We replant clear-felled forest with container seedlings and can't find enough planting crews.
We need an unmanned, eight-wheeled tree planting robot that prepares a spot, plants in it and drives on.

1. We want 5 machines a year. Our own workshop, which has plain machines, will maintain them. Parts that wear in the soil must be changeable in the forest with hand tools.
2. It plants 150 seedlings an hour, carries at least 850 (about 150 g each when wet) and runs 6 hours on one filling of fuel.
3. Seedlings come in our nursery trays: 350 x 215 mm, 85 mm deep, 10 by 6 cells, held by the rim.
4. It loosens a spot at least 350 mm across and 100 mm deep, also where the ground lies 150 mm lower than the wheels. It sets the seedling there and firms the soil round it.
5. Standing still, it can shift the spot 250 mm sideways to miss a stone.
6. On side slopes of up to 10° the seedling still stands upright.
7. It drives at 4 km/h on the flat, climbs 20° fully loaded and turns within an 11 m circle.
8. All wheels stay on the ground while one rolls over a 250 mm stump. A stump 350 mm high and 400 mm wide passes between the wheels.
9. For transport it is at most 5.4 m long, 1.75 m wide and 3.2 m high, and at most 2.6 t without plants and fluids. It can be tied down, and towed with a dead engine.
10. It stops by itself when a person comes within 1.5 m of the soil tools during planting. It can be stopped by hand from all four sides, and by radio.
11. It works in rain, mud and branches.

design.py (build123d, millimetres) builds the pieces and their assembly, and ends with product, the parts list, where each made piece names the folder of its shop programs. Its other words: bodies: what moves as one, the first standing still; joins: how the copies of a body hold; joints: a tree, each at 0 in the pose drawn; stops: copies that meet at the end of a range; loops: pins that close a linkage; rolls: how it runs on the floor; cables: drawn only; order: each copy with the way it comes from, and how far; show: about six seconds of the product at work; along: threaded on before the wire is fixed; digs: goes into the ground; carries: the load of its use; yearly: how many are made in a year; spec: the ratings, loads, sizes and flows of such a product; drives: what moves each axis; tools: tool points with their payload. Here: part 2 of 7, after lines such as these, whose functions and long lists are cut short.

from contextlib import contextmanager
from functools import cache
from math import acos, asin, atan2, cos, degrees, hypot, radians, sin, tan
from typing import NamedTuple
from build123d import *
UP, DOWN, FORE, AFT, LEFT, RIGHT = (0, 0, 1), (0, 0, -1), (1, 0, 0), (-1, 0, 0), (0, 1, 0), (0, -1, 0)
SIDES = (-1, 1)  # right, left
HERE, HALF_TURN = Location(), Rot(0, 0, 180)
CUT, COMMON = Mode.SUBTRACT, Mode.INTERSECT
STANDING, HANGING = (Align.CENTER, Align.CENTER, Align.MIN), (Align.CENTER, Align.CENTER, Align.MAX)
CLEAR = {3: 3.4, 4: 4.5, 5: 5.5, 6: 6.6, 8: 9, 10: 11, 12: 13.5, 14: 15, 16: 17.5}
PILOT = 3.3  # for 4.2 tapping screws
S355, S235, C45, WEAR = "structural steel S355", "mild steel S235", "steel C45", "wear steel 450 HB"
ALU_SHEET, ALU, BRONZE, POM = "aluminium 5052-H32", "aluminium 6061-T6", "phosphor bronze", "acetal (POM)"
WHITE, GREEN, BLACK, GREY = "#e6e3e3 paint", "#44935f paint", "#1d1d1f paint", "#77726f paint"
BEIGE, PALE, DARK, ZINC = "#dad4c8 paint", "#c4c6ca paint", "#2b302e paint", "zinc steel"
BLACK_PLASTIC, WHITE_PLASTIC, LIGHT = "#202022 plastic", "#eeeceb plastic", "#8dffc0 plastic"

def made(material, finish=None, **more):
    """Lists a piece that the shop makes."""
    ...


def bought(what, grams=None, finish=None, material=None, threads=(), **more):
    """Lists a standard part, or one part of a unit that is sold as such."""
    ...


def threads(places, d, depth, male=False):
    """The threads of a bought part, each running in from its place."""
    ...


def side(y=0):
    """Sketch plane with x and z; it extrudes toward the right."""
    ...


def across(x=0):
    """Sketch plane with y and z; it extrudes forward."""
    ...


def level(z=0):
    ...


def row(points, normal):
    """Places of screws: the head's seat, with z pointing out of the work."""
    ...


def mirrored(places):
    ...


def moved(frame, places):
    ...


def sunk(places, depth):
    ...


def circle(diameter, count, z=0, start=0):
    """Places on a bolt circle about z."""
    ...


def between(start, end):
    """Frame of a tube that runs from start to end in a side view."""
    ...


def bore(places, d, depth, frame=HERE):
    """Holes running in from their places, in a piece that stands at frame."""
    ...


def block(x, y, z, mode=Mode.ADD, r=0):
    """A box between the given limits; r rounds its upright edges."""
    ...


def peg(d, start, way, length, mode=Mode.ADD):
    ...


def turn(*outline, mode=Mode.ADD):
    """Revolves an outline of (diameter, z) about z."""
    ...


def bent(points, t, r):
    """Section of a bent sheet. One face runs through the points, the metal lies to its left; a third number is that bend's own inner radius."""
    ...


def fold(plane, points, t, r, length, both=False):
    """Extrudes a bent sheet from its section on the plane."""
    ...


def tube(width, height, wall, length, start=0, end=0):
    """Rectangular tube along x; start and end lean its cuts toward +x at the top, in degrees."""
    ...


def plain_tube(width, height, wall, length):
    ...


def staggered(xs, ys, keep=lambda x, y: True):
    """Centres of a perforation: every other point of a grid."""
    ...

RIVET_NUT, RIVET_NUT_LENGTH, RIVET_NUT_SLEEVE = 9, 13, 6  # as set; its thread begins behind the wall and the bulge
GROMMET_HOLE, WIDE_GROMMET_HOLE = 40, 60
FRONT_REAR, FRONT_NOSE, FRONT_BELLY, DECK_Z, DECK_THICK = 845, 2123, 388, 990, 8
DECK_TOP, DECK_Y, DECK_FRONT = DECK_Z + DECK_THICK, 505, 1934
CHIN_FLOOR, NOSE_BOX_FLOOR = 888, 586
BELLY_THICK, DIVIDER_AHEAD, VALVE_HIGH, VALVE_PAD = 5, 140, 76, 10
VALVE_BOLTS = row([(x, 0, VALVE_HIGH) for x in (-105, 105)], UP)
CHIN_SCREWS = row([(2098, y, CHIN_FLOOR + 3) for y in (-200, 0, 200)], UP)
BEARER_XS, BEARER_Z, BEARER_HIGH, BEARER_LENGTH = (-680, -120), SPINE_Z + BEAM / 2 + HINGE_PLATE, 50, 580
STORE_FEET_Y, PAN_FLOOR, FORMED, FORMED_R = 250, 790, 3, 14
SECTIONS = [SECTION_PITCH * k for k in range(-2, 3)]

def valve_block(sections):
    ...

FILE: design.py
@bought("hydraulic valve block 250 bar, 3 closed-centre proportional sections 24 V 0.8 A with ports G3/8 and port reliefs, inlet G1/2 with relief and 24 V dump valve, "
        "end plate with power-beyond and return ports G1/2", 7500, ZINC, S355)
def make_rear_valve_block():
    """Steering, tilt and slew. Pressure and return run through it, past no spool, and on to the arm."""
    with BuildPart() as part:
        add(valve_block(SECTIONS[1:4]))
        peg(32, (SECTIONS[4], 0, 42), RIGHT, 85)  # the dump valve's coil
    return part.part


@bought("four-way flow divider and combiner 250 bar 40 L/min with 24 V lock valve, make-up valves, and ways for brake and leak oil", 14000, ZINC, S355)
def make_flow_divider():
    """Locked, it gives each of a frame's four wheels the same flow, so that one that slips doesn't rob the others."""
    with BuildPart() as part:
        block((-165, 165), (-55, 55), (0, VALVE_HIGH), r=4)
        peg(32, (0, 0, 42), RIGHT, 100)
        bore(VALVE_BOLTS, CLEAR[8], VALVE_HIGH)
    return part.part


@bought("brake block 30 bar with two 24 V release valves, leak-oil manifold, and a hand pump for towing", 6000, ZINC, S355)
def make_brake_block():
    """One valve opens the eight wheel brakes and one the roll lock, both with the drive pump's charge pressure. Without current they vent."""
    with BuildPart() as part:
        block((-120, 120), (-40, 40), (0, VALVE_HIGH), r=4)
        for x in (-54, 54):
            peg(32, (x, 0, 42), RIGHT, 85)
        peg(40, (0, 0, 42), RIGHT, 110)
        peg(20, (0, -95, 42), UP, 80)  # socket for the pump's lever
        bore(VALVE_BOLTS, CLEAR[8], VALVE_HIGH)
    return part.part


# ================================================================ fittings that both bodies share
# Each has its origin on the skin's outer face, with z pointing out and y up.

SKIN, TRIM, LIGHT_THICK, LIGHT_WIDTH, TRIM_WIDTH = 2, 3, 3, 12, 56
ROOF_POST, SEAM, FEED_HOLE = 90, 3, 5
HINGE_LENGTH, HINGE_NOTCH, DOOR_SWING, LATCH_SWING = 76, 16, 110, 60
LATCH_SCREWS, KEEPER_SCREWS = row([(x, 0, 2) for x in (60, 76)], UP), row([(-19, y, 2) for y in (-15, 15)], UP)
LEAF_SCREWS = {hand: row([(hand * 20, y, 0) for y in (-24, 24)], UP) for hand in (-1, 1)}
POD_SCREWS = row([(x, 30, -SKIN) for x in (-42, 42)], DOWN)
CAMERA_SCREWS = row([(x, 0, 40) for x in (-22, 22)], UP)
POD_FLOOR, STOP_HOLE = 10, 22.3
POD_CAMERA, POD_CABLE = Pos(0, 14, POD_FLOOR), Pos(0, 14, 0)


def on_skin(point, normal):
    return Location(Plane(point, x_dir=Vector(UP).cross(Vector(normal)), z_dir=normal))


def hinge_cuts(places, hand):
    """Notches for the knuckles, and the screw holes of the leaf on that hand."""
    with Locations(*places):
        Box(HINGE_NOTCH, HINGE_LENGTH + 4, 10, mode=CUT)
    bore([place * screw for place in places for screw in LEAF_SCREWS[hand]], CLEAR[5], SKIN)


def pod_cuts(place):
    bore(moved(place, POD_SCREWS), 4.5, SKIN)
    bore([place * POD_CABLE], 28, SKIN)  # the pod's smaller hole keeps the lead off its edge


def hinge_leaf(hand):
    """The leaf lies behind the skin; the half at -x has the outer knuckles and the pin."""
    with BuildPart() as part:
        half = HINGE_LENGTH / 2
        block(sorted((hand * 7, hand * 32)), (-half, half), (-SKIN - 5, -SKIN))
        for low, high in [(-half, -13), (13, half)] if hand < 0 else [(-12.8, 12.8)]:
            peg(12, (0, low, 4), LEFT, high - low)
            block(sorted((hand * 3.5, hand * 7.5)), (low, high), (-SKIN - 5, 4))
        if hand < 0:
            with BuildSketch(side(14)) as lug:
                with Locations((0, 4)):
                    Circle(7.9)
                    Circle(6.1, mode=CUT)
                    Polygon((0, 0), (12 * cos(radians(DOOR_SWING)), 12 * sin(radians(DOOR_SWING))), (-12, 6), (-12, -4), align=None, mode=COMMON)
            extrude(lug.sketch, amount=28)
        peg(6 if hand < 0 else 6.1, (0, -half, 4), LEFT, HINGE_LENGTH, Mode.ADD if hand < 0 else CUT)
        bore(LEAF_SCREWS[hand], 5, 10)
    return part.part


HINGE = "stainless torque hinge 76, 5 Nm, with a detent when shut, a stop and tapped leaves"


@bought(HINGE, 70, "stainless steel", "stainless steel 304", threads(sunk(LEAF_SCREWS[-1], SKIN), 5, 5))
def make_hinge_pin_leaf():
    return hinge_leaf(-1)


@bought(HINGE, 50, "stainless steel", "stainless steel 304", threads(sunk(LEAF_SCREWS[1], SKIN), 5, 5))
def make_hinge_eye_leaf():
    return hinge_leaf(1)


def tongue(width, height, r):
    """Outline that is square at the top and round at the bottom."""
    with BuildSketch() as outline:
        Rectangle(width, height)
        fillet(outline.vertices().group_by(Axis.Y)[0], r)
    return outline.sketch


@made("PA12", BLACK_PLASTIC)
def make_camera_pod():
    with BuildPart() as part:
        loft([tongue(120, 130, 38), level(18) * tongue(110, 120, 33)])
        loft([level(POD_FLOOR) * Pos(0, 6) * tongue(70, 84, 20), level(18) * Pos(0, 6) * tongue(76, 96, 24)], mode=CUT)
        bore(POD_SCREWS, PILOT, 14)
        bore(moved(POD_CAMERA, CAMERA_SCREWS), PILOT, 50)
        bore([POD_CAMERA], 14, POD_FLOOR)
    return part.part


@bought("camera IP67, Ethernet, 12 V 3 W", 190, "dark grey paint", ALU)
def make_camera():
    with BuildPart() as part:
        block((-28, 28), (-24, 24), (0, 4), r=5)
        block((-16, 16), (-22, 22), (4, 34), r=4)
        turn((0, 34), (28, 34), (30, 54), (24, 54), (22, 50), (0, 52))
        bore(CAMERA_SCREWS, 4.5, 40)
    return part.part


STOP_BUTTON = "emergency stop button 22 mm, head 40, two channels"


@bought(STOP_BUTTON, 30, "#e8dc3a plastic", "PA6", threads([Pos(0, 0, 0)], 22, 20, male=True))
def make_stop_collar():
    with BuildPart() as part:
        turn((0, -20), (22, -20), (22, 0), (62, 0), (62, 4), (42, 8), (36, 24), (0, 24))
    return part.part


@bought(STOP_BUTTON, 15, "#d8242c plastic", "PA6")
def make_stop_knob():
    with BuildPart() as part:
        turn((0, 24), (24, 24), (24, 32), (40, 34), (40, 44), (32, 49), (0, 50))
    return part.part


@bought("contact block 2 NC 24 V with lock nut M22", 40, BLACK_PLASTIC, "PA6", threads([HERE], 22, 18))
def make_stop_contacts():
    with BuildPart() as part:
        block((-16, 16), (-20, 20), (-44, 0), r=3)
        bore([HERE], 22, 18)
    return part.part


def roof_post(length, lean=0):
    """Stands on z = 0; its top is tapped, and leans with the roof."""
    with BuildPart() as part:
        Cylinder(10, length + 5, align=STANDING)
        top = Pos(0, 0, length) * Rot(0, -lean, 0)
        split(bisect_by=Plane(top), keep=Keep.BOTTOM)
        bore([top], 6, 14)
    return part.part


@made(S235, BLACK)
def make_roof_post():
    return roof_post(ROOF_POST)


def dish(outline, levels, inset=0, skirt=0):
    """Body of a formed cover: outline(inset, z) lofted through levels of (inset, z). With an inset it is the room inside; the skirt carries it on past the rim."""
    lines = [(Vector(*a), (Vector(*b) - Vector(*a)).normalized()) for a, b in zip(levels, levels[1:])] + [(Vector(*levels[-1]), Vector(1, 0))]
    lines = [(p + Vector(way.Y, -way.X) * inset, way) for p, way in lines]
    corners = [p + u * ((q - p).cross(v).Z / u.cross(v).Z) for (p, u), (q, v) in zip(lines, lines[1:])]
    foot, way = lines[0]
    corners.insert(0, foot + way * ((-skirt - foot.Y) / way.Y))
    return Solid.make_loft([(level(c.Y) * outline(c.X, c.Y)).wire() for c in corners], ruled=True)


def plan(rear, front, half_rear, half_front, r_rear, r_front):
    with BuildSketch() as outline:
        Polygon((rear, -half_rear), (front, -half_front), (front, half_front), (rear, half_rear), align=None)
        for end, r in ((-1, r_front), (0, r_rear)):
            if r:
                fillet(outline.vertices().group_by(Axis.X)[end], r)
    return outline.sketch


def softened(body, inset=0, skirt=0):
    """The body of a formed cover with its edges rounded, above the rim."""
    body, normals = body(inset, skirt).solid(), {}
    for face in body.faces():
        for edge in face.edges():
            normals.setdefault(edge, []).append(face.normal_at(edge @ 0.5))
    return body.fillet(FORMED_R - inset, [edge for edge, (a, b) in normals.items() if max((edge @ 0).Z, (edge @ 1).Z) > 1 and a.get_angle(b) > 10])


def formed(body, limits=None):
    """The shell of a body, cut off at the limits of x where it is open."""
    with BuildPart() as part:
        add(softened(body))
        add(softened(body, FORMED, 1), mode=CUT)
        if limits:
            block(limits, (-2000, 2000), (-3000, 3000), COMMON)
    return part.part


# ================================================================ hood

HOOD_REAR, HOOD_FRONT, HOOD_Y, HOOD_R = 855, 2170, 550, 180
HOOD_SILL, HOOD_BELT, HOOD_EAVE = 1040, 1546, 2168
ROOF_SLOPE, BROW_LEAN, SLANT_LEAN = 7.5, 18, 23.5
HOOD_DOOR_TOP, HOOD_HINGE_X, HOOD_HINGE_ZS = 2000, 1848, (1125, 1440)
HOOD_TUBE, HOOD_POST_X, HOOD_POST_FOOT, HOOD_POST_TOP, RAIL_DROP = 30, 1900, 1028, 1520, 33
HOOD_TUBE_Y = HOOD_Y - SKIN - HOOD_TUBE / 2
HOOD_BEARER_XS, HOOD_BEARER_HIGH, HOOD_BEARER_WALL = (HOOD_REAR + SKIN + 20, HOOD_POST_X), 60, 4
STOP_Y, STOP_Z, STOP_FLOOR = 387, 1118, 2110
SCANNER_Z, SCANNER_FLOOR = 1345, 2125
MUFFLER_Z, TAIL_PIPE, TAIL_PIPE_RISE, TAIL_PIPE_HOLE = 1700, 45, 30, 80
TAIL_PIPE_EXIT = on_skin((1100, HOOD_Y, 2030), LEFT)  # above the left door
CHIN_REAR, CHIN_KNEE = 1940, 2085
HOOD_ROOF = Pos(HOOD_REAR, 0, HOOD_EAVE) * Rot(0, ROOF_SLOPE, 0)
HOOD_ROOF_LENGTH, HOOD_ROOF_HIGH, HOOD_BOW_XS = 1173, 75, (100, 740)
NOSE_VENT, ROOF_VENT, CHIN_DRAIN = 15, 20, 12  # nose and roof let in the cooling air, through 0.057 and 0.060 m2
ROOF_VENTS = row([(x, y, HOOD_ROOF_HIGH) for x, y in staggered(range(930, 1069, 23), range(-351, 352, 13))], UP)
CHIN_DRAINS = row([(2104, hand * y, CHIN_FLOOR) for hand in SIDES for y in (310, 380)], DOWN)


def eave(x, drop=0):
    """Height of the hood's sloping rim."""
    return HOOD_EAVE - drop - (x - HOOD_REAR) * tan(radians(ROOF_SLOPE))


def slant(z, ahead=0):
    """x of the trim's slanted run."""
    return 1845 + ahead - (z - HOOD_POST_TOP) * tan(radians(SLANT_LEAN))


TRIM_KNEE = 1600
HOOD_TRIM_LINE = [(HOOD_REAR, eave(HOOD_REAR, -12)), (TRIM_KNEE, eave(TRIM_KNEE, -12)), (slant(HOOD_POST_TOP), HOOD_POST_TOP), (HOOD_FRONT + 20, HOOD_POST_TOP)]
SLANT_AHEAD, SLANT_TOP = HOOD_POST_X - slant(HOOD_POST_TOP), 2040
RAIL_START = HOOD_REAR + SKIN + HOOD_TUBE
RAIL_END = HOOD_REAR + (slant(eave(HOOD_REAR, RAIL_DROP), SLANT_AHEAD) - HOOD_TUBE / 2 / cos(radians(SLANT_LEAN)) - HOOD_REAR) / (1 - tan(radians(ROOF_SLOPE)) * tan(radians(SLANT_LEAN)))
HOOD_RAIL = between((RAIL_START, 0, eave(RAIL_START, RAIL_DROP)), (RAIL_END, 0, eave(RAIL_END, RAIL_DROP)))
HOOD_SLANT = between((HOOD_POST_X, 0, HOOD_POST_TOP), (slant(SLANT_TOP, SLANT_AHEAD), 0, SLANT_TOP))
HOOD_REAR_POST = Pos(RAIL_START - HOOD_TUBE / 2, 0, HOOD_POST_FOOT) * Rot(0, -90, 0)
HOOD_FRONT_POST = Pos(HOOD_POST_X, 0, HOOD_POST_FOOT) * Rot(0, -90, 0)

NOSE_SCREWS = row([(HOOD_POST_X, -HOOD_Y, z) for z in (1075, 1270, 1470)], RIGHT)
BROW_SCREWS = row([(slant(z, SLANT_AHEAD), -HOOD_Y, z) for z in (1600, 1790, 1980)], RIGHT)
STRIP_SCREWS = row([(x, -HOOD_Y, eave(x, RAIL_DROP)) for x in (940, 1220, 1500)], RIGHT)
BACK_SCREWS = row([(HOOD_REAR, -HOOD_TUBE_Y, z) for z in (1100, 1600, 2080)], AFT)
SILL_MIDDLE = (HOOD_REAR + CHIN_REAR - 2) / 2
SILL_SCREWS = row([(SILL_MIDDLE + x, -485, DECK_Z - SKIN) for x in (-480, 0, 480)], DOWN)
HOOD_ROOF_SCREWS = moved(HOOD_ROOF, row([(x, hand * 400, HOOD_ROOF_HIGH) for x in HOOD_BOW_XS for hand in SIDES], UP))
HOOD_BOLTS = row([(x, hand * 400, DECK_TOP + HOOD_BEARER_WALL) for x in HOOD_BEARER_XS for hand in SIDES], UP)
COOLER_STAY_END, COOLER_STAY_Z = 275, 1480
COOLER_STAY_SCREWS = row([(HOOD_POST_X + HOOD_TUBE / 2 + 5, hand * (COOLER_STAY_END + 17), COOLER_STAY_Z) for hand in SIDES], FORE)
COOLER_BOLTS = row([(HOOD_POST_X, hand * 250, DECK_TOP + HOOD_BEARER_HIGH + 5) for hand in SIDES], UP)
HOOD_HINGES = {hand: [on_skin((HOOD_HINGE_X, hand * HOOD_Y, z), (0, hand, 0)) for z in HOOD_HINGE_ZS] for hand in SIDES}
LATCH_PACKER, LATCH_LUG, HOOD_LATCH_Z = 10, 8, 1450  # behind the hood
HOOD_LATCHES = {hand: on_skin((HOOD_REAR - LATCH_PACKER, hand * (HOOD_Y - 35), HOOD_LATCH_Z), AFT) * Rot(0, 0, 90 - 90 * hand) for hand in SIDES}
DOOR_RIB, DOOR_RIB_LENGTH, HOOD_RIB_X, HOOD_RIB_ZS = 20, 760, 900, (1125, 1440, 1800)
HOOD_PODS = {hand: on_skin((1352, hand * HOOD_Y, 2010), (0, hand, 0)) for hand in SIDES}
NOSE_STOPS = [on_skin((STOP_FLOOR, hand * STOP_Y, STOP_Z), FORE) for hand in SIDES]
STOP_PLATE, STOP_SCREWS = 3, row([(x, y, 0) for x in (-36, 36) for y in (-36, 0, 36)], UP)
HOOD_SWITCHES = {hand: Pos(HOOD_REAR + SKIN + HOOD_TUBE, hand * (HOOD_Y - SKIN - 20), 1650) * Rot(0, 0, -90) for hand in SIDES}
HOOD_LIGHT_FEED = on_skin((1950, -HOOD_Y - TRIM, HOOD_POST_TOP + 4), RIGHT)
STOP_LIGHT_FEEDS = [on_skin((HOOD_FRONT + SKIN, hand * 273, STOP_Z), FORE) for hand in SIDES]
SCANNER = on_skin((HOOD_FRONT, 0, SCANNER_Z), FORE)
SCANNER_SCREWS = row([(x, y, 3) for x in (-98, 98) for y in (-60, 100)], UP)


def hood_wrap(out, t):
    """Upright sheet round the hood's sides and front, whose outer face stands that far outside the skin."""
    y, x = HOOD_Y + out, HOOD_FRONT + out
    fold(level(CHIN_FLOOR), [(HOOD_REAR, -y), (x, -y), (x, y), (HOOD_REAR, y)], t, HOOD_R + out - t, 1400)


def trim_line(width, lift=0):
    """Side view of a band of that width along the hood's trim."""
    with BuildSketch() as band:
        add(bent([(x, z + lift) for x, z in HOOD_TRIM_LINE], width / 2, 70 - width / 2))
        add(bent([(x, z + lift) for x, z in HOOD_TRIM_LINE[::-1]], width / 2, 70 - width / 2))
    return band.sketch


def stop_outline(inset):
    with BuildSketch() as outline:
        with Locations((374, STOP_Z)):
            RectangleRounded(246 - 2 * inset, 250 - 2 * inset, 75 - inset)
    return outline.sketch


def stop_window():
    """The left button's window in the nose, seen from the front."""
    with BuildSketch() as outline:
        with Locations((372, STOP_Z + 2)):
            RectangleRounded(160, 150, 34)
    return outline.sketch


def nose_patch(outline, out, t):
    """A layer on the nose's left corner, with its edges square to the skin."""
    with BuildPart() as layer:
        hood_wrap(out, 1)
        extrude(across(HOOD_FRONT - HOOD_R) * outline, amount=2 * HOOD_R, mode=COMMON)
    outer = [f for f in layer.faces() if f.area > 1500 and f.normal_at().X > 0.5 and f.geom_type in (GeomType.PLANE, GeomType.CYLINDER)]
    with BuildPart() as part:
        add(Solid.thicken(Shell(outer), t))
    return part.part


@made(ALU_SHEET, WHITE)
def make_nose_panel():
    window = nose_patch(stop_window(), 0.2, -2 * SKIN)
    with BuildPart() as part:
        hood_wrap(0, SKIN)
        with BuildSketch(side()) as view:
            rear = HOOD_HINGE_X + SEAM / 2
            Polygon((rear, HOOD_SILL), (1970, HOOD_SILL), (2105, 968), (2200, 968), (2200, HOOD_BELT), (rear, HOOD_BELT), align=None)
            fillet(view.vertices().filter_by_position(Axis.X, 1960, 2110), 60)
        extrude(amount=600, both=True, mode=COMMON)
        with BuildSketch(across(HOOD_FRONT - 60)):
            with Locations((0, SCANNER_Z)):
                add(tongue(172, 212, 50))
            free = lambda y, z: (abs(y) < 235 or z > 1255) and (abs(y) > 160 or z < 1180)
            with Locations(*staggered(range(-400, 401, 20), range(984, 1485, 14), free)):
                Circle(NOSE_VENT / 2)
        extrude(amount=80, mode=CUT)
        add([window, window.mirror(Plane.XZ)], mode=CUT)
        bore(NOSE_SCREWS + mirrored(NOSE_SCREWS), CLEAR[6], SKIN)
        bore(moved(SCANNER, SCANNER_SCREWS), 4.5, 6)
        bore(sunk([HOOD_LIGHT_FEED], TRIM) + sunk(STOP_LIGHT_FEEDS, SKIN), FEED_HOLE, SKIN)
        for hand in SIDES:
            hinge_cuts(HOOD_HINGES[hand], -hand)
    return part.part


@made(ALU_SHEET, GREEN)
def make_brow_panel():
    """The green cover: its face leans back, and its corners are rolled about leaning axes."""
    lean = Plane((HOOD_FRONT, 0, HOOD_BELT + 1), x_dir=(cos(radians(BROW_LEAN)), 0, sin(radians(BROW_LEAN))), z_dir=(-sin(radians(BROW_LEAN)), 0, cos(radians(BROW_LEAN))))
    with BuildPart() as rolled:
        inside = HOOD_Y - SKIN
        fold(lean.offset(-100), [(-600, -inside), (-SKIN, -inside), (-SKIN, inside), (-600, inside)], 1, HOOD_R - 12 - SKIN - 1, 900)
        with BuildSketch(side()):
            top = eave(TRIM_KNEE, 2)
            Polygon((slant(HOOD_BELT + 2), HOOD_BELT + 2), (2200, HOOD_BELT + 2), (2200, eave(2200, 2)), (slant(top), top), align=None)
        extrude(amount=600, both=True, mode=COMMON)
    outer = [f for f in rolled.faces() if f.area > 1e4 and f.normal_at().dot(f.center() - Vector(1800, 0, 1800)) > 0]
    with BuildPart() as part:
        add(Solid.thicken(Shell(outer), SKIN))
        bore(BROW_SCREWS + mirrored(BROW_SCREWS), CLEAR[6], SKIN)
    return part.part


def door_top(x, gap=0):
    return eave(x, HOOD_EAVE - HOOD_DOOR_TOP - gap)


@made(ALU_SHEET, WHITE)
def make_right_hood_door():
    with BuildPart() as part:
        with BuildSketch(side(SKIN - HOOD_Y)):
            rear, front = HOOD_REAR, HOOD_HINGE_X - SEAM / 2
            Polygon((rear, HOOD_SILL + 1), (front, HOOD_SILL + 1), (front, HOOD_POST_TOP - 15), (slant(HOOD_POST_TOP + 20, -15), HOOD_POST_TOP + 20), (slant(1890), door_top(slant(1890))), (rear, door_top(rear)), align=None)
            add(trim_line(TRIM_WIDTH + SEAM), mode=CUT)
            with Locations((rear, HOOD_LATCH_Z)):
                RectangleRounded(2 * LATCH_PACKER, 50, 2)  # carries the keeper's lug
        extrude(amount=SKIN)
        hinge_cuts(HOOD_HINGES[-1], -1)
    return part.part


@made(ALU_SHEET, WHITE)
def make_left_hood_door():
    return mirror(make_right_hood_door(), Plane.XZ)


@made(ALU)
def make_door_rib():
    return plain_tube(DOOR_RIB, DOOR_RIB, 2, DOOR_RIB_LENGTH)


@made(ALU_SHEET, WHITE)
def make_keeper_lug():
    with BuildPart() as part:
        block((SKIN - 35, -6), (-23, 23), (-LATCH_LUG, 0))
        bore(KEEPER_SCREWS, 4, 2 + LATCH_LUG)
    return part.part


@made(ALU_SHEET, WHITE)
def make_latch_packer():
    with BuildPart() as part:
        block((6, 86), (-15, 15), (-LATCH_PACKER, 0), r=3)
        bore(LATCH_SCREWS, 4, 2 + LATCH_PACKER)
    return part.part


@made(ALU_SHEET, WHITE)
def make_right_hood_strip():
    with BuildPart() as part:
        with BuildSketch(side(SKIN - HOOD_Y)):
            rear, low, high = HOOD_REAR, slant(1895, -SEAM), slant(2068, -SEAM)
            Polygon((rear, door_top(rear, SEAM)), (low, door_top(low, SEAM)), (high, eave(high, 1)), (rear, eave(rear, 1)), align=None)
        extrude(amount=SKIN)
        bore(STRIP_SCREWS, CLEAR[6], SKIN)
        pod_cuts(HOOD_PODS[-1])
    return part.part


@made(ALU_SHEET, WHITE)
def make_left_hood_strip():
    strip = mirror(make_right_hood_strip(), Plane.XZ)
    with BuildPart() as part:
        add(strip)
        bore([TAIL_PIPE_EXIT], TAIL_PIPE_HOLE, SKIN)
    return part.part


@made(ALU_SHEET, WHITE)
def make_hood_back():
    """The slots let the cooling air out"""
    with BuildPart() as part:
        with BuildSketch(across(HOOD_REAR)):
            half = HOOD_Y - SKIN - 1
            Polygon((-half, HOOD_SILL), (half, HOOD_SILL), (half, HOOD_EAVE - 2), (-half, HOOD_EAVE - 2), align=None)
            with Locations((0, 1600)), GridLocations(260, 30, 3, 28):
                SlotOverall(220, 10, mode=CUT)
        extrude(amount=SKIN)
        bore(BACK_SCREWS + mirrored(BACK_SCREWS), CLEAR[6], SKIN)
    return part.part


@made(ALU_SHEET, BLACK)
def make_hood_trim():
    with BuildPart() as part:
        hood_wrap(TRIM, TRIM)
        extrude(side() * trim_line(TRIM_WIDTH), amount=600, both=True, mode=COMMON)
        bore([HOOD_LIGHT_FEED], FEED_HOLE, TRIM)
    return part.part


LIGHT_STRIP = "flexible LED light line 24 V, green, self-adhesive, {} m"


@bought(LIGHT_STRIP.format(3.9), 200, LIGHT, "silicone")
def make_hood_light():
    with BuildPart() as part:
        hood_wrap(TRIM + LIGHT_THICK, LIGHT_THICK)
        extrude(side() * trim_line(LIGHT_WIDTH, 4), amount=600, both=True, mode=COMMON)
    return part.part


@made(ALU_SHEET, BLACK)
def make_stop_frame():
    with BuildPart() as part:
        add(nose_patch(stop_outline(0) - stop_window(), 0, SKIN))
        bore(STOP_LIGHT_FEEDS[1:], FEED_HOLE, SKIN)
    return part.part


@bought(LIGHT_STRIP.format(0.7), 40, LIGHT, "silicone")
def make_stop_light():
    return nose_patch(stop_outline(16) - stop_outline(16 + LIGHT_WIDTH), SKIN, LIGHT_THICK)


@made("PA12", BLACK_PLASTIC)
def make_stop_cup():
    """Bonded behind the nose's window; the right one is the left one turned over."""
    with BuildPart() as part:
        with BuildSketch(across(STOP_FLOOR - 4)):
            with Locations((372, STOP_Z)):
                RectangleRounded(180, 156, 40)
        extrude(amount=80)
        with BuildSketch(across(STOP_FLOOR)):
            with Locations((378, STOP_Z)):
                RectangleRounded(120, 112, 26)
        with BuildSketch(across(HOOD_FRONT)):
            with Locations((372, STOP_Z)):
                RectangleRounded(160, 146, 34)
        loft(mode=CUT)
        bond = SKIN + 0.15
        extrude(level(STOP_Z) * plan(HOOD_REAR, HOOD_FRONT - bond, HOOD_Y - bond, HOOD_Y - bond, 0, HOOD_R - bond), amount=100, both=True, mode=COMMON)
        bore([NOSE_STOPS[1]], STOP_HOLE, 4)
        bore(moved(NOSE_STOPS[1], STOP_SCREWS), CLEAR[4], 4)
    return part.part


@made(ALU_SHEET)
def make_stop_plate():
    """Backs the floor of a cup against a blow on its button."""
    with BuildPart() as part:
        block((-46, 46), (-46, 46), (-STOP_PLATE, 0), r=10)
        bore([HERE], STOP_HOLE, STOP_PLATE)
        bore(STOP_SCREWS, 4, STOP_PLATE)
    return part.part


@made(ALU_SHEET, BLACK)
def make_scanner_bezel():
    with BuildPart() as part:
        with BuildSketch():
            with Locations((0, -3)):
                add(tongue(296, 298, 90))
            add(tongue(172, 212, 50), mode=CUT)
        extrude(amount=3)
        bore(SCANNER_SCREWS, 4.5, 3)
    return part.part


SCANNER_DEPTH, WELL_FLOOR = HOOD_FRONT - SCANNER_FLOOR, 11
SCANNER_FOOT_SCREWS = row([(x, -82, 4 - SCANNER_DEPTH) for x in (-28, 28)], UP)
VISOR_SCREWS = row([(x, 72, 3 - SCANNER_DEPTH) for x in (-55, 55)], UP)
CHEEK_SCREWS = row([(x, -6, 3 - SCANNER_DEPTH) for x in (-48, 48)], UP)
SCANNER_SHELF, SCANNER_OUT, VISOR_LIP, LAMP_LEAD = -56, 25, 112, 44
SCANNER_BOLTS = row([(x, SCANNER_SHELF - 4, SCANNER_OUT) for x in (-30, 30)], RIGHT)


@made("PETG", BLACK_PLASTIC)
def make_scanner_well():
    with BuildPart() as part:
        with BuildSketch(level(-SKIN)):
            add(tongue(212, 216, 30))
        extrude(amount=SKIN - SCANNER_DEPTH - WELL_FLOOR)
        extrude(level(-SCANNER_DEPTH) * tongue(172, 206, 50), amount=SCANNER_DEPTH, mode=CUT)
        bore(SCANNER_SCREWS, PILOT, 22)
        bore(SCANNER_FOOT_SCREWS + VISOR_SCREWS + CHEEK_SCREWS, PILOT, 4 + WELL_FLOOR)
        peg(8, (0, LAMP_LEAD, -SCANNER_DEPTH), DOWN, WELL_FLOOR, CUT)
        peg(16, (0, 0, -SCANNER_DEPTH), DOWN, WELL_FLOOR, CUT)
    return part.part


@made("stainless steel 304")
def make_scanner_bracket():
    with BuildPart() as part:
        fold(across(), [(SCANNER_SHELF, 85), (SCANNER_SHELF, -SCANNER_DEPTH), (-96, -SCANNER_DEPTH)][::-1], 4, 5, 90, both=True)
        bore(SCANNER_FOOT_SCREWS, 4.5, 4)
        bore(SCANNER_BOLTS, CLEAR[5], 4)
    return part.part


@made(ALU_SHEET, BLACK)
def make_scanner_visor():
    with BuildPart() as part:
        fold(across(), [(56, -SCANNER_DEPTH), (100, -SCANNER_DEPTH), (100, 85), (72, VISOR_LIP), (48, VISOR_LIP)], 3, 4, 164, both=True)
        bore(VISOR_SCREWS, 4.5, 3)
    return part.part


@made("stainless steel 304")
def make_scanner_rib():
    with BuildPart() as part:
        with BuildSketch(across()):
            top, back = SCANNER_SHELF - 4, 4 - SCANNER_DEPTH
            Polygon((top, back + 8), (top, 78), (top - 16, 78), (top - 34, 30), (top - 34, back), (top - 8, back), align=None)
        extrude(amount=2, both=True)
    return part.part


@made(ALU_SHEET, BLACK)
def make_scanner_cheeks():
    """Keep branches off the scanner's sides."""
    with BuildPart() as part:
        fold(side(-6), [(-72, 40), (-72, -SCANNER_DEPTH), (72, -SCANNER_DEPTH), (72, 40)], 3, 4, 76, both=True)
        with BuildSketch(across()):
            Polygon((-44, -SCANNER_DEPTH), (32, -SCANNER_DEPTH), (32, 16), (14, 40), (-26, 40), (-44, 16), align=None)
        extrude(amount=80, both=True, mode=COMMON)
        bore(CHEEK_SCREWS, 4.5, 3)
        peg(16, (0, 0, -SCANNER_DEPTH), UP, 3, CUT)
    return part.part

@bought("flat LED work lamp 24 V 6 W, IP67, self-adhesive", 60, "#9aa0a2 plastic", "PC V0")
def make_work_lamp():
    with BuildPart() as part:
        block((-58, 58), (36, 64), (VISOR_LIP, VISOR_LIP + 10), r=8)
    return part.part


@bought("laser scanner, 32 lines, Ethernet, 24 V 14 W", 830, "#8b9490 paint", ALU, threads(sunk(SCANNER_BOLTS, 4), 5, 10))
def make_scanner():
    with BuildPart() as part:
        for d, start, length in ((104, 0, 24), (98, 24, 48), (104, 72, 20)):
            peg(d, (0, SCANNER_SHELF + start, SCANNER_OUT), LEFT, length)
        bore(SCANNER_BOLTS, 5, 14)
    return part.part


def hood_roof_body(inset=0, skirt=0):
    def outline(i, z):
        return plan(i, HOOD_ROOF_LENGTH - i - z * tan(radians(BROW_LEAN - ROOF_SLOPE)), HOOD_Y - i, HOOD_Y - i, 25 - inset, HOOD_R - 12 - i)
    return dish(outline, [(0, 0), (2, 40), (45, HOOD_ROOF_HIGH)], inset, skirt)


@made("ASA", BLACK_PLASTIC)
def make_hood_roof():
    with BuildPart() as part:
        add(formed(hood_roof_body))
        bore(HOOD_ROOF_SCREWS, CLEAR[6], FORMED, HOOD_ROOF)
        bore(ROOF_VENTS, ROOF_VENT, FORMED)
    return part.part


CHIN = Pos(0, 0, HOOD_SILL - 2) * Rot(180, 0, 0)  # it is formed floor up
CHIN_DEEP = HOOD_SILL - 2 - CHIN_FLOOR


def chin_body(inset=0, skirt=0):
    def outline(i, z):
        gap = SKIN + 0.5 + i
        return plan(CHIN_REAR - 40, HOOD_FRONT - gap, HOOD_Y - gap, HOOD_Y - gap, 0, HOOD_R - gap)
    rise = atan2(DECK_Z - SKIN - CHIN_FLOOR, CHIN_KNEE - CHIN_REAR)
    ramp = Plane((CHIN_KNEE, 0, CHIN_DEEP), x_dir=LEFT, z_dir=(cos(rise), 0, sin(rise)))
    with BuildPart() as body:
        add(dish(outline, [(0, 0), (6.5, CHIN_DEEP - 33), (38, CHIN_DEEP)], inset, skirt))
        with BuildSketch(ramp):
            edge = HOOD_Y - 40 - 0.4 * inset
            Polygon((-edge, -inset), (edge, -inset), (edge + 400, -400 - inset), (-edge - 400, -400 - inset), align=None)
        extrude(amount=400, both=True, mode=COMMON)
    return body.part


@made("ASA", BLACK_PLASTIC)
def make_chin():
    with BuildPart() as part:
        add(formed(chin_body, (CHIN_REAR, 2300)))
        bore(CHIN_SCREWS, CLEAR[6], FORMED, CHIN)
        bore(CHIN_DRAINS, CHIN_DRAIN, FORMED, CHIN)
    return part.part


@made(ALU_SHEET, BLACK)
def make_hood_sill():
    with BuildPart() as part:
        fold(across(SILL_MIDDLE), [(-HOOD_Y, HOOD_SILL - 1), (-HOOD_Y, 1021), (-517, DECK_Z - SKIN), (-465, DECK_Z - SKIN)], SKIN, 3, CHIN_REAR - 2 - HOOD_REAR, both=True)
        bore(SILL_SCREWS, CLEAR[6], SKIN)
    return part.part


@made(S235, BLACK)
def make_hood_bearer():
    with BuildPart() as part:
        frame = Pos(HOOD_POST_X, HOOD_TUBE / 2 - HOOD_TUBE_Y, DECK_TOP + HOOD_BEARER_HIGH / 2) * Rot(0, 0, 90)
        tube(40, HOOD_BEARER_HIGH, HOOD_BEARER_WALL, 2 * HOOD_TUBE_Y - HOOD_TUBE)
        bore(HOOD_BOLTS[2:], CLEAR[8], HOOD_BEARER_WALL, frame)
        bore(sunk(HOOD_BOLTS[2:], -HOOD_BEARER_HIGH), 16, 12, frame)  # lets the screws in
        bore(COOLER_BOLTS, RIVET_NUT, 12, frame)
    return part.part


@made(S235, BLACK)
def make_cooler_stay():
    """Runs out from the cooler to a front post; its drilled face looks along +z."""
    with BuildPart() as part:
        tube(HOOD_TUBE, HOOD_TUBE, 3, HOOD_TUBE_Y - HOOD_TUBE / 2 - COOLER_STAY_END)
        bore([Pos(COOLER_STAY_SCREWS[1].position.Y - COOLER_STAY_END, 0, HOOD_TUBE / 2)], RIVET_NUT, 4)
    return part.part


def nut_holes(screws, frame):
    """Holes for rivet nuts in the outer wall of a tube on the right side."""
    bore(screws, RIVET_NUT, SKIN + 4, Pos(0, -HOOD_TUBE_Y, 0) * frame)


@made(S235, BLACK)
def make_hood_rear_post():
    with BuildPart() as part:
        tube(HOOD_TUBE, HOOD_TUBE, 3, HOOD_EAVE - 14 - HOOD_POST_FOOT)
        nut_holes(BACK_SCREWS, HOOD_REAR_POST)
    return part.part


@made(S235, BLACK)
def make_hood_front_post():
    with BuildPart() as part:
        tube(HOOD_TUBE, HOOD_TUBE, 3, HOOD_POST_TOP - HOOD_POST_FOOT)
        nut_holes(NOSE_SCREWS, HOOD_FRONT_POST)
    return part.part


@made(S235, BLACK)
def make_right_hood_slant():
    with BuildPart() as part:
        tube(HOOD_TUBE, HOOD_TUBE, 3, (SLANT_TOP - HOOD_POST_TOP) / cos(radians(SLANT_LEAN)), start=SLANT_LEAN)
        nut_holes(BROW_SCREWS, HOOD_SLANT)
    return part.part


@made(S235, BLACK)
def make_left_hood_slant():
    return mirror(make_right_hood_slant(), Plane.XZ)


@made(S235, BLACK)
def make_right_hood_rail():
    with BuildPart() as part:
        tube(HOOD_TUBE, HOOD_TUBE, 3, (RAIL_END - RAIL_START) / cos(radians(ROOF_SLOPE)), start=-ROOF_SLOPE, end=-ROOF_SLOPE - SLANT_LEAN)
        nut_holes(STRIP_SCREWS, HOOD_RAIL)
    return part.part


@made(S235, BLACK)
def make_left_hood_rail():
    return mirror(make_right_hood_rail(), Plane.XZ)


@made(S235, BLACK)
def make_hood_bow():
    with BuildPart() as part:
        tube(HOOD_TUBE, HOOD_TUBE, 3, 2 * HOOD_TUBE_Y - HOOD_TUBE)
    return part.part


# ================================================================ engine bay

ENGINE = Pos(1300, 0, 1230)  # the crankshaft's axis, in the pump's flange face
MOUNT_HIGH, ENGINE_FOOT = 50, 10
MOUNTS = [Pos(x, hand * 225, DECK_TOP) for x in (1380, 1740) for hand in SIDES]
PUMP_BOLTS = row([(-16, hand * 73, 0) for hand in SIDES], AFT)  # SAE B two-bolt flange, pilot 101.6
PUMP_LENGTH = 210
GEAR_PUMP_BOLTS = row([(-PUMP_LENGTH - 14, hand * 53, 0) for hand in SIDES], AFT)  # SAE A two-bolt flange, pilot 82.55
MUFFLER = Pos(1560, 0, MUFFLER_Z)
MUFFLER_BOLTS = row([(x, -130, 8) for x in (-35, 35)], UP)
TANK_LENGTH, TANK_WIDTH, TANK_HIGH, TANK_WALL = 400, 210, 480, 3
TANKS = [Pos(x, 390, DECK_TOP) for x in (1140, 1630)]
TANK_BOLTS = row([(end * (TANK_LENGTH / 2 + 20), y, TANK_WALL) for end in (-1, 1) for y in (-70, 70)], UP)
TANK_PORTS = row([(x, 0, TANK_HIGH) for x in (-140, -20)], UP)
TANK_OUTLETS = row([(x, -TANK_WIDTH / 2, 40) for x in (-110, 32)], RIGHT)  # the pumps draw at the oil tank's foot
FAN_Z, COOLER_FACE = 140, 2000
BAFFLE_SCREWS = row([(COOLER_FACE + SKIN, hand * 252, z) for hand in SIDES for z in (1090, 1570)], FORE)
BAFFLE_KNEE, BAFFLE_LEAN, BAFFLE_SEAL = 1730, 33, 4
BAFFLE_EDGES = ([(503, -776), (521, -761), (536, -738), (543, -660), (543, -150), (531, -20)], [(501, 464), (519, 447), (540, 424), (543, 200), (537, 70), (531, 20)])  # y, and the way from the knee
BAFFLE_PORT = row([(COOLER_FACE + SKIN, -340, 1200)], FORE)
BATTERY_HIGH = 190
BATTERY_Y, BATTERY_LENGTH, BATTERY_WIDTH = -385, 206, 174
BATTERIES = [Pos(x, BATTERY_Y, DECK_TOP) for x in (1036, 1224)]
BATTERY_FRAME = 8
BATTERY_PAD, STRAP_WIDTH = 7, 50
STRAP_HIGH = BATTERY_HIGH + BATTERY_PAD - BATTERY_FRAME
STRAP = Pos(1130, BATTERY_Y, DECK_TOP + BATTERY_FRAME)
STRAP_BOLTS = row([(end * 208, 0, 3) for end in (-1, 1)], UP)
ISOLATOR, ISOLATOR_HIGH = Pos(1395, -395, DECK_TOP), 90
ISOLATOR_SCREWS = row([(end * 10, end * 61, 5) for end in (-1, 1)], UP)
CONTROL_BOX = Pos(1560, -395, DECK_TOP)
CONTROL_BOX_SCREWS = row([(end * 112, 0, 5) for end in (-1, 1)], UP)
BOX_GLAND_XS = range(-69, 70, 23)
LID_SCREWS = row([(x, y, 64) for x in (-92, 92) for y in (-62, 62)], UP)
BOARD_LENGTH, BOARD_WIDTH, BOARD_THICK, BOARD_LIFT = 160, 100, 1.6, 12
BOARD_SCREWS = row([(x, y, BOARD_THICK) for x in (-74, 0, 74) for y in (-44, 44)], UP)


@made(S355, BLACK)
def make_front_deck():
    with BuildPart() as part:
        block((FRONT_REAR + 10, DECK_FRONT), (-DECK_Y, DECK_Y), (DECK_Z, DECK_TOP), r=5)
        block((930, 1330), (-230, 230), (DECK_Z, DECK_TOP), CUT, r=50)
        block((1420, 1840), (-185, 185), (DECK_Z, DECK_TOP), CUT, r=50)
        bore(HOOD_BOLTS + MOUNTS + moved(STRAP, STRAP_BOLTS) + [t * b for t in TANKS for b in TANK_BOLTS], 8, 100)
        bore(SILL_SCREWS + mirrored(SILL_SCREWS) + moved(CONTROL_BOX, CONTROL_BOX_SCREWS) + moved(ISOLATOR, ISOLATOR_SCREWS), 6, 15)
    return part.part


@bought("rubber engine mount 70 x 50 with M8 studs", 350, "black rubber", S235, threads([HERE], 8, 10, True) + threads([Pos(0, 0, MOUNT_HIGH + 24)], 8, 24, True))
def make_engine_mount():
    with BuildPart() as part:
        turn((0, -10), (8, -10), (8, 0), (70, 0), (70, 4), (60, MOUNT_HIGH / 2), (70, MOUNT_HIGH - 4), (70, MOUNT_HIGH), (8, MOUNT_HIGH), (8, MOUNT_HIGH + 24), (0, MOUNT_HIGH + 24))
    return part.part


ENGINE_TAPS = moved(ENGINE.inverse() * MUFFLER, sunk(MUFFLER_BOLTS, 8))


@bought("diesel engine, 4 cylinders 1.5 L 26 kW, with starter, CAN controller for glow, start and speed, run solenoid, 24 V 60 A alternator, fan, air cleaner and SAE B pump drive", 135000, "#3d5a78 paint", "cast iron",
        threads(sunk(PUMP_BOLTS, 16), 12, 24) + threads(ENGINE_TAPS, 8, 18))
def make_engine():
    foot = DECK_TOP + MOUNT_HIGH - ENGINE.position.Z
    with BuildPart() as part:
        peg(330, (0, 0, 0), FORE, 80)  # flywheel housing
        block((80, 490), (-125, 125), (-90, 260), r=15)  # crankcase
        block((110, 470), (-105, 105), (-200, -90), r=30)  # sump
        block((80, 490), (-95, 95), (260, 340), r=10)  # head
        block((100, 470), (-65, 65), (340, 400), r=30)  # rocker cover
        block((120, 450), (-165, -95), (270, 325), r=15)  # exhaust manifold
        block((205, 315), (-160, -100), (325, MUFFLER.position.Z - ENGINE.position.Z), r=10)
        peg(120, (110, 135, 390), FORE, 300)  # air cleaner
        block((200, 320), (95, 150), (270, 350))
        peg(115, (370, 175, 180), FORE, 150)  # alternator
        peg(85, (80, -160, 10), FORE, 190)  # starter
        peg(80, (330, -120, 120), RIGHT, 95)  # oil filter
        block((300, 420), (-160, -120), (-35, 45), r=5)  # controller
        peg(40, (440, -120, 60), RIGHT, 55)  # run solenoid: without current it shuts off the fuel
        for d, z in ((130, 0), (100, FAN_Z)):
            peg(d, (490, 0, z), FORE, 45)  # pulleys
        for blade in moved(Pos(545, 0, FAN_Z) * Rot(0, 90, 0), circle(190, 6)):
            with Locations(blade * Rot(20, 0, 0)):
                Box(150, 70, 3)
        peg(80, (535, 0, FAN_Z), FORE, 25)
        for mount in MOUNTS:
            x, y, _ = mount.position - ENGINE.position
            block((x - 35, x + 35), sorted((y * 0.4, y * 1.15)), (foot, foot + ENGINE_FOOT))
            block((x - 30, x + 35), sorted((y * 0.4, y * 0.7)), (foot, -60))
        bore(moved(ENGINE.inverse() * Pos(0, 0, MOUNT_HIGH + ENGINE_FOOT), MOUNTS), CLEAR[8], ENGINE_FOOT)
        peg(101.7, (0, 0, 0), FORE, 12, CUT)
        bore(sunk(PUMP_BOLTS, 16), 12, 24)
        bore(ENGINE_TAPS, 8, 18)
    return part.part


@bought("closed-loop axial piston pump 35 cm3 250 bar with charge pump and filter, hand-opened bypass valve for towing, 24 V control, SAE B", 24000, BLACK, "cast iron", threads(sunk(GEAR_PUMP_BOLTS, 14), 10, 20))
def make_drive_pump():
    """Its bypass valve is reached through the right hood door. Open, it lets the wheel motors' oil go round past the standing pump."""
    with BuildPart() as part:
        peg(101.6, (0, 0, 0), FORE, 9)
        block((-16, 0), (-90, 90), (-60, 60))
        peg(110, (-16, 0, 0), AFT, 60)
        block((-PUMP_LENGTH, -70), (-66, 66), (-75, 75), r=12)
        peg(60, (-140, -95, 95), LEFT, 190)  # swash plate control
        peg(22, (-190, 0, 70), UP, 30)  # bypass valve
        peg(82.65, (-PUMP_LENGTH, 0, 0), FORE, 8, CUT)
        bore(PUMP_BOLTS, CLEAR[12], 16)
        bore(sunk(GEAR_PUMP_BOLTS, 14), 10, 20)
    return part.part


@bought("gear pump 16 cm3, 40 L/min 180 bar, SAE A", 3800, "aluminium", ALU)
def make_gear_pump():
    with BuildPart() as part:
        peg(82.55, (-PUMP_LENGTH, 0, 0), FORE, 6)
        block((-PUMP_LENGTH - 14, -PUMP_LENGTH), (-65, 65), (-48, 48))
        block((-PUMP_LENGTH - 110, -PUMP_LENGTH - 14), (-40, 40), (-52, 52), r=10)
        bore(GEAR_PUMP_BOLTS, CLEAR[10], 14)
    return part.part


@bought("silencer with spark arrester and stayed, lagged tail pipe", 8000, "stainless steel", "stainless steel 304")
def make_silencer():
    """The gas leaves over head height, up and out to the left, where no steering angle brings the store."""
    x, y, z = TAIL_PIPE_EXIT.position - MUFFLER.position
    rise = Vector(0, cos(radians(TAIL_PIPE_RISE)), sin(radians(TAIL_PIPE_RISE)))
    knee = Vector(x, y, z) - rise * ((z - 80) / rise.Z)
    with BuildPart() as part:
        block((-55, 55), (-160, -100), (0, 8), r=10)
        peg(42, (0, -130, 8), UP, 72)
        peg(42, (0, -109, 80), RIGHT, 111)
        peg(150, (-230, -260, 80), FORE, 420)
        with BuildLine() as run:
            FilletPolyline((-220, -260, 80), (x, -260, 80), knee, Vector(x, y, z) + rise * 50, radius=70)
        with BuildSketch(Plane((-220, -260, 80), z_dir=AFT)):
            Circle(TAIL_PIPE / 2)
        sweep(path=run.line)
        stay = Vector(x, 40, 80) - Vector(-150, -230, 80)
        peg(12, (-150, -230, 80), stay, stay.length)
        bore(MUFFLER_BOLTS, CLEAR[8], 8)
    return part.part


@bought("combined water and oil cooler 540 x 480 with cowl", 14000, BLACK, ALU, threads(sunk(BAFFLE_SCREWS, SKIN), 6, 12))
def make_cooler():
    """Two thirds of the fan's blades stand in the ring of its cowl."""
    seat, axis = DECK_TOP + HOOD_BEARER_HIGH, (1840, 0, ENGINE.position.Z + FAN_Z)
    with BuildPart() as part:
        block((1930, COOLER_FACE), (-270, 270), (1070, 1590), r=8)
        block((1880, 1930), (-220, 220), (1140, 1580))
        peg(374, axis, FORE, 40)
        peg(366, axis, FORE, 90, CUT)
        peg(45, (1965, 0, 1590), UP, 25)
        for hand in SIDES:
            block((1882, 1970), sorted((hand * 230, hand * 270)), (seat, seat + 5))
            block((1940, 1970), sorted((hand * 230, hand * 270)), (seat, 1075))
            block((1915, 1920), sorted((hand * 255, hand * 310)), (COOLER_STAY_Z - 15, COOLER_STAY_Z + 15))
            block((1915, 1940), sorted((hand * 255, hand * 262)), (COOLER_STAY_Z - 15, COOLER_STAY_Z + 15))
        bore(COOLER_BOLTS + COOLER_STAY_SCREWS, CLEAR[6], 5)
        bore(sunk(BAFFLE_SCREWS, SKIN), 6, 12)
    return part.part


def baffle_sheet(thick, grown=0):
    """Upright round the cooler, and leaning back above it. Its edge follows chin, nose, brow and roof."""
    x = COOLER_FACE + (SKIN + thick) / 2
    knee = Pos(COOLER_FACE + SKIN / 2, 0, BAFFLE_KNEE)
    lean = (-sin(radians(BAFFLE_LEAN)), cos(radians(BAFFLE_LEAN)))
    top = BAFFLE_KNEE + (thick - SKIN) / 2 * tan(radians(BAFFLE_LEAN / 2))
    with BuildPart() as sheet:
        fold(side(), [(x, BAFFLE_KNEE - 800), (x, top), (x + 500 * lean[0], top + 500 * lean[1])], thick, 7 - thick / 2, 1200, both=True)
        for place, edge, way in zip((knee, knee * Rot(0, -BAFFLE_LEAN, 0)), BAFFLE_EDGES, (-1, 1)):
            half = [*edge, (edge[-1][0], -way * 60)]
            with BuildSketch(Plane(place * Location(across()))) as scrap:
                Polygon(*half, *[(-y, z) for y, z in half[::-1]], align=None)
                if grown:
                    offset(amount=grown, kind=Kind.INTERSECTION)
                kept = scrap.sketch_local
                with Locations((0, way * 440)):
                    Rectangle(1400, 900, mode=Mode.REPLACE)
                add(kept, mode=CUT)
            extrude(amount=30, both=True, mode=CUT)
    return sheet.part


@made(ALU_SHEET, BLACK)
def make_cooler_baffle():
    """Shuts the hood round the cooler and behind the roof's vents, so that the fan draws only outside air: 0.85 m3/s lose 85 Pa on their way in."""
    sheet = baffle_sheet(SKIN)
    with BuildPart() as part:
        add(sheet)
        with BuildSketch(across(COOLER_FACE)):
            with Locations((0, 1330)):
                RectangleRounded(476, 490, 10)
        extrude(amount=SKIN, mode=CUT)
        bore(BAFFLE_SCREWS, CLEAR[6], SKIN)
        bore(BAFFLE_PORT, GROMMET_HOLE, SKIN)
    return part.part


@bought("push-on EPDM foam edge seal 8 x 6, 4.6 m", 90, "black rubber", "foam")
def make_baffle_seal():
    """Drawn as the hood squeezes it, from 6 to 4, and without its clip"""
    band, middle = baffle_sheet(8, BAFFLE_SEAL), baffle_sheet(10)
    with BuildPart() as part:
        add(band)
        add(middle, mode=CUT)
    return part.part


@made(S235, BLACK)
def make_tank_floor():
    """One tank holds 38 L of diesel, the other of oil."""
    with BuildPart() as part:
        block((-TANK_LENGTH / 2 - 36, TANK_LENGTH / 2 + 36), (-TANK_WIDTH / 2, TANK_WIDTH / 2), (0, TANK_WALL), r=5)
        bore(TANK_BOLTS, CLEAR[8], TANK_WALL)
    return part.part


@made(S235, BLACK)
def make_tank_lid():
    with BuildPart() as part:
        block((-TANK_LENGTH / 2, TANK_LENGTH / 2), (-TANK_WIDTH / 2, TANK_WIDTH / 2), (TANK_HIGH - TANK_WALL, TANK_HIGH), r=8)
        peg(50.3, (100, 0, TANK_HIGH), DOWN, TANK_WALL, CUT)
        bore(TANK_PORTS, 27.2, TANK_WALL)
    return part.part


@made(S235, BLACK)
def make_tank_wall():
    """One side and one end; two of them are welded corner to corner."""
    with BuildPart() as part:
        x, y = TANK_LENGTH / 2, TANK_WIDTH / 2
        fold(level(TANK_WALL), [(TANK_WALL - x, -y), (x, -y), (x, y)], TANK_WALL, 5, TANK_HIGH - 2 * TANK_WALL)
    return part.part


@made(S235, BLACK)
def make_outlet_wall():
    with BuildPart() as part:
        add(make_tank_wall())
        bore(TANK_OUTLETS, 42.7, TANK_WALL)
    return part.part


@bought("weld-in filler neck 50 with breather cap and strainer", 300, ZINC, S235)
def make_filler():
    with BuildPart() as part:
        turn((44, -20), (50, -20), (50, 0), (56, 0), (56, 30), (76, 30), (76, 55), (0, 58), (0, 50), (44, 50))
    return part.part


TANK_FITTING = 25


@bought("weld-in tank fitting G3/4 with swivel nut and dip pipe", 600, ZINC, S235)
def make_tank_fitting():
    with BuildPart() as part:
        turn((21.6, 30 - TANK_HIGH), (26.9, 30 - TANK_HIGH), (26.9, 0), (36, 0), (36, TANK_FITTING), (0, TANK_FITTING), (0, 0), (21.6, 0))
    return part.part


@bought("weld-in suction fitting G1 1/4 with strainer", 700, ZINC, S235)
def make_suction_fitting():
    with BuildPart() as part:
        turn((34, -80), (42.4, -80), (42.4, 0), (54, 0), (54, TANK_FITTING), (0, TANK_FITTING), (0, 0), (34, 0))
    return part.part


@bought("tank-top return filter 60 L/min, 10 micron, with bypass, on a weld-in dip pipe G3/4", 1900, "aluminium", S235)
def make_return_filter():
    with BuildPart() as part:
        turn((21.6, 100 - TANK_HIGH), (26.9, 100 - TANK_HIGH), (26.9, 0), (36, 0), (36, 20), (90, 20), (90, 170), (70, 180), (0, 180), (0, 0), (21.6, 0))
    return part.part


@bought("battery isolator 24 V 250 A with auxiliary contact, and fuses of 15 A and 63 A", 700, BLACK_PLASTIC, "PA6-GF30 V0")
def make_isolator():
    with BuildPart() as part:
        block((-20, 20), (-70, 70), (0, 5), r=5)
        block((-27, 27), (-50, 50), (0, ISOLATOR_HIGH), r=5)
        peg(8, (10, -50, 55), RIGHT, 22)
        block((5, 15), (-82, -72), (30, 80))  # handle
        bore(ISOLATOR_SCREWS, CLEAR[6], 5)
    return part.part


@bought("AGM battery 12 V 45 Ah", 13500, BLACK_PLASTIC, "PP")
def make_battery():
    with BuildPart() as part:
        block((-BATTERY_WIDTH / 2, BATTERY_WIDTH / 2), (-BATTERY_LENGTH / 2, BATTERY_LENGTH / 2), (0, BATTERY_HIGH), r=6)
        for hand in SIDES:
            peg(18, (60, hand * 75, BATTERY_HIGH), UP, 18)
    return part.part


@made(S235, BLACK)
def make_battery_frame():
    with BuildPart() as part:
        with BuildSketch():
            RectangleRounded(450, BATTERY_LENGTH + 24, 5)
            with Locations(*[(p.position.X - STRAP.position.X, 0) for p in BATTERIES]):
                RectangleRounded(BATTERY_WIDTH + 0.6, BATTERY_LENGTH + 0.6, 5, mode=CUT)
        extrude(amount=-BATTERY_FRAME)
        bore(STRAP_BOLTS, CLEAR[8], 15)
    return part.part


@made(S235, ZINC)
def make_battery_strap():
    with BuildPart() as part:
        x, top = 185, STRAP_HIGH
        fold(side(), [(-x - 38, 0), (-x, 0), (-x, top), (x, top), (x, 0), (x + 38, 0)], 3, 3, STRAP_WIDTH, both=True)
        bore(STRAP_BOLTS, CLEAR[8], 3)
    return part.part


@bought("self-adhesive firm EPDM foam strip 50 x 10, 350 long", 30, "black rubber", "foam")
def make_battery_pad():
    """Takes up the scatter of strap and batteries. Drawn as the strap squeezes it, from 10 to 7"""
    with BuildPart() as part:
        block((-175, 175), (-STRAP_WIDTH / 2, STRAP_WIDTH / 2), (STRAP_HIGH - BATTERY_PAD, STRAP_HIGH))
    return part.part


CONTROL_CASE = "die-cast enclosure 200 x 140 x 64 IP67 with cable glands"
BOARD_BOSSES = moved(Pos(0, 0, BOARD_LIFT - BOARD_THICK), BOARD_SCREWS)


@bought(CONTROL_CASE, 700, "aluminium", "aluminium A380", threads(sunk(LID_SCREWS, 4), 4, 12) + threads(BOARD_BOSSES, 3, 8))
def make_control_box():
    with BuildPart() as part:
        block((-122, 122), (-25, 25), (0, 5), r=5)
        block((-100, 100), (-70, 70), (0, 60), r=8)
        block((-86, 86), (-66, 66), (3, 60), CUT, r=8)
        with Locations(*BOARD_BOSSES):
            Cylinder(3.5, BOARD_LIFT - 3, align=HANGING)
        bore(row([(x, 70, 42) for x in BOX_GLAND_XS], LEFT), 16, 4)
        bore(BOARD_BOSSES, 3, 8)
        bore(sunk(LID_SCREWS, 4), 4, 12)
        bore(CONTROL_BOX_SCREWS, CLEAR[6], 5)
    return part.part


@bought("lid of the " + CONTROL_CASE, 280, "aluminium", "aluminium A380")
def make_control_box_lid():
    with BuildPart() as part:
        block((-100, 100), (-70, 70), (60, 64), r=8)
        bore(LID_SCREWS, CLEAR[4], 4)
    return part.part


@made("FR4", "green")
def make_valve_board():
    """Ten solenoid drivers with their microcontroller and CAN port."""
    with BuildPart() as part:
        block((-BOARD_LENGTH / 2, BOARD_LENGTH / 2), (-BOARD_WIDTH / 2, BOARD_WIDTH / 2), (0, BOARD_THICK))
        bore(BOARD_SCREWS, 3.2, BOARD_THICK)
    return part.part


# ================================================================ seedling store

STORE_REAR, STORE_FRONT, STORE_Y, STORE_R = -865, 505, 720, 120
STORE_SILL, STORE_EAVE, STORE_ROOF_HIGH = 952, 2560, 55
STORE_DOOR_TOPS = {-1: 1640, 1: 2150}  # the left door gives onto both shelves
CANOPY_TIP, CANOPY_Y, CANOPY_R, CANOPY_SLOPE = -2090, 565, 60, 2
STORE_HINGE_X, STORE_HINGE_ZS, STORE_LATCH_ZS, FRONT_SEAM = -530, range(1034, 2100, 259), (1081, 1502, 1990), 570
STORE_RIB_X, STORE_RIB_ZS, DOOR_SWITCH_Z = -490, (1160, 1480, 1960), 1580
BELT_Z, BELT_SLOPE = 2190, 6.2
HATCH_Y = 240  # the picker's opening in the rear wall
POST, POST_FOOT, POST_TOP, POST_HOLES = 40, 953, 2482, (1116, 1400, 1861, 2110, 2166, 2375, 2430)
FRONT_POST_HOLES, SEAM_LUG = (1030, 1272, 1660, 2015, 2405), 24
POST_Y, REAR_POST_X, FRONT_POST_X = STORE_Y - SKIN - POST / 2, STORE_REAR + SKIN + POST / 2, STORE_FRONT - SKIN - POST / 2
SIDE_POST_XS, FRONT_POST_Y, MAST_Y = (REAR_POST_X, -590, 360), 540, 368
LIFT_PLATE, LIFT_PLATE_ZS, LIFT_ROWS = (130, 60, 12), (1020, 1230, 1700, 2020), 104
SLEEPER_HIGH, CRUSH_SLEEVE, CROSS_HIGH, CAROUSEL_X = 100, 25, 60, -190
CAGE_TOP = POST_TOP + POST
CABINET_X, CABINET_Z, CABINET_PROUD = (-868, -565), (954, 2024), 22
CABINET_DEEP, CABINET_MOUTH = 186, (990, 1990)
CABINET_INSIDE = (SIDE_POST_XS[0] + POST / 2, SIDE_POST_XS[1] - POST / 2)
CABINET_BACK = SKIN + CABINET_DEEP - STORE_Y
RIB_YS, CANOPY_POST_XS, ROOF_POST_X, ROOF_POST_Y = (-400, 0, 400), (-1050, -1450, -1850), 420, 600
RAIL_Y, BOW_XS, BOW_FLANGE, ROOF_HOLE = POST_Y - 24, range(-827, 134, 240), 40, 12
CARRIER_WIDTH, CARRIER_WALL, GROUND_CAMERA_X, CAMERA_LUG = 100, 3, -1910, 5
CANOPY_ROOF = Pos(STORE_REAR, 0, STORE_EAVE) * Rot(0, -CANOPY_SLOPE, 0)
PAN = Pos(0, 0, STORE_SILL - 1) * Rot(180, 0, 0)  # it is formed floor up
PAN_DEEP = STORE_SILL - 1 - PAN_FLOOR


def belt(x, lift=0):
    """Height of the store's sloping trim."""
    return BELT_Z + lift + (STORE_FRONT - x) * tan(radians(BELT_SLOPE))


def post_screws(points, normal, heights):
    return row([(x, y, z) for x, y in points for z in heights], normal)


SIDE_SCREWS = {hand: post_screws([(x, hand * STORE_Y) for x in SIDE_POST_XS[:2]], (0, hand, 0), (POST_HOLES[1], POST_HOLES[3]))
               + post_screws([(SIDE_POST_XS[2], hand * STORE_Y)], (0, hand, 0), POST_HOLES[2:4] if hand < 0 else POST_HOLES[4:5]) for hand in SIDES}
REAR_SCREWS = post_screws([(STORE_REAR, -MAST_Y)], AFT, (POST_HOLES[1],))
MAST_SCREWS = post_screws([(STORE_REAR, -MAST_Y)], AFT, (POST_HOLES[0], *POST_HOLES[2:4]))
LOCK_SCREWS = post_screws([(x, -STORE_Y) for x in SIDE_POST_XS[:2]], RIGHT, (POST_HOLES[0], POST_HOLES[2]))
BAND_SCREWS = post_screws([(x, -STORE_Y) for x in SIDE_POST_XS], RIGHT, POST_HOLES[5:])
FRONT_SCREWS = post_screws([(STORE_FRONT, hand * FRONT_POST_Y) for hand in SIDES], FORE, FRONT_POST_HOLES[:4])
SEAM_SCREWS = post_screws([(STORE_FRONT, -FRONT_POST_Y - POST / 2 - SEAM_LUG)], FORE, FRONT_POST_HOLES[2:4])
FRONT_BAND_SCREWS = post_screws([(STORE_FRONT, hand * FRONT_POST_Y) for hand in SIDES], FORE, FRONT_POST_HOLES[4:])
STORE_BOLTS = row([(x, hand * STORE_FEET_Y, PAN_FLOOR + FORMED + SLEEPER_HIGH) for x in BEARER_XS for hand in SIDES], UP)
PAN_SCREWS = row([(x, hand * STORE_FEET_Y, PAN_FLOOR) for x in (-560, -20, 340) for hand in SIDES], DOWN)
BOW_SCREWS = row([(0, y, STORE_EAVE + STORE_ROOF_HIGH) for y in (-ROOF_POST_Y, 0, ROOF_POST_Y)], UP)
BOW_FEET = row([(BOW_FLANGE - 5, hand * RAIL_Y, CAGE_TOP + SKIN) for hand in SIDES], UP)
BOWS = [Pos(x, 0, 0) for x in BOW_XS]
STORE_ROOF_SCREWS = [bow * s for bow in BOWS for s in BOW_SCREWS]
ROOF_POST_SCREWS = row([(ROOF_POST_X, hand * ROOF_POST_Y, STORE_EAVE + STORE_ROOF_HIGH) for hand in SIDES], UP)
CARRIER_SCREWS = row([(CAROUSEL_X + x, hand * RAIL_Y, CAGE_TOP + CARRIER_WALL) for hand in SIDES for x in (-28, 28)], UP)
RAIL_NUTS = sunk([bow * s for bow in BOWS for s in BOW_FEET], SKIN) + sunk(CARRIER_SCREWS, CARRIER_WALL)
STORE_HINGES = {hand: [on_skin((STORE_HINGE_X, hand * STORE_Y, z), (0, hand, 0)) for z in STORE_HINGE_ZS if z < STORE_DOOR_TOPS[hand]] for hand in SIDES}
REAR_STOPS = {hand: on_skin((STORE_REAR, hand * 490, 1500), AFT) for hand in SIDES}
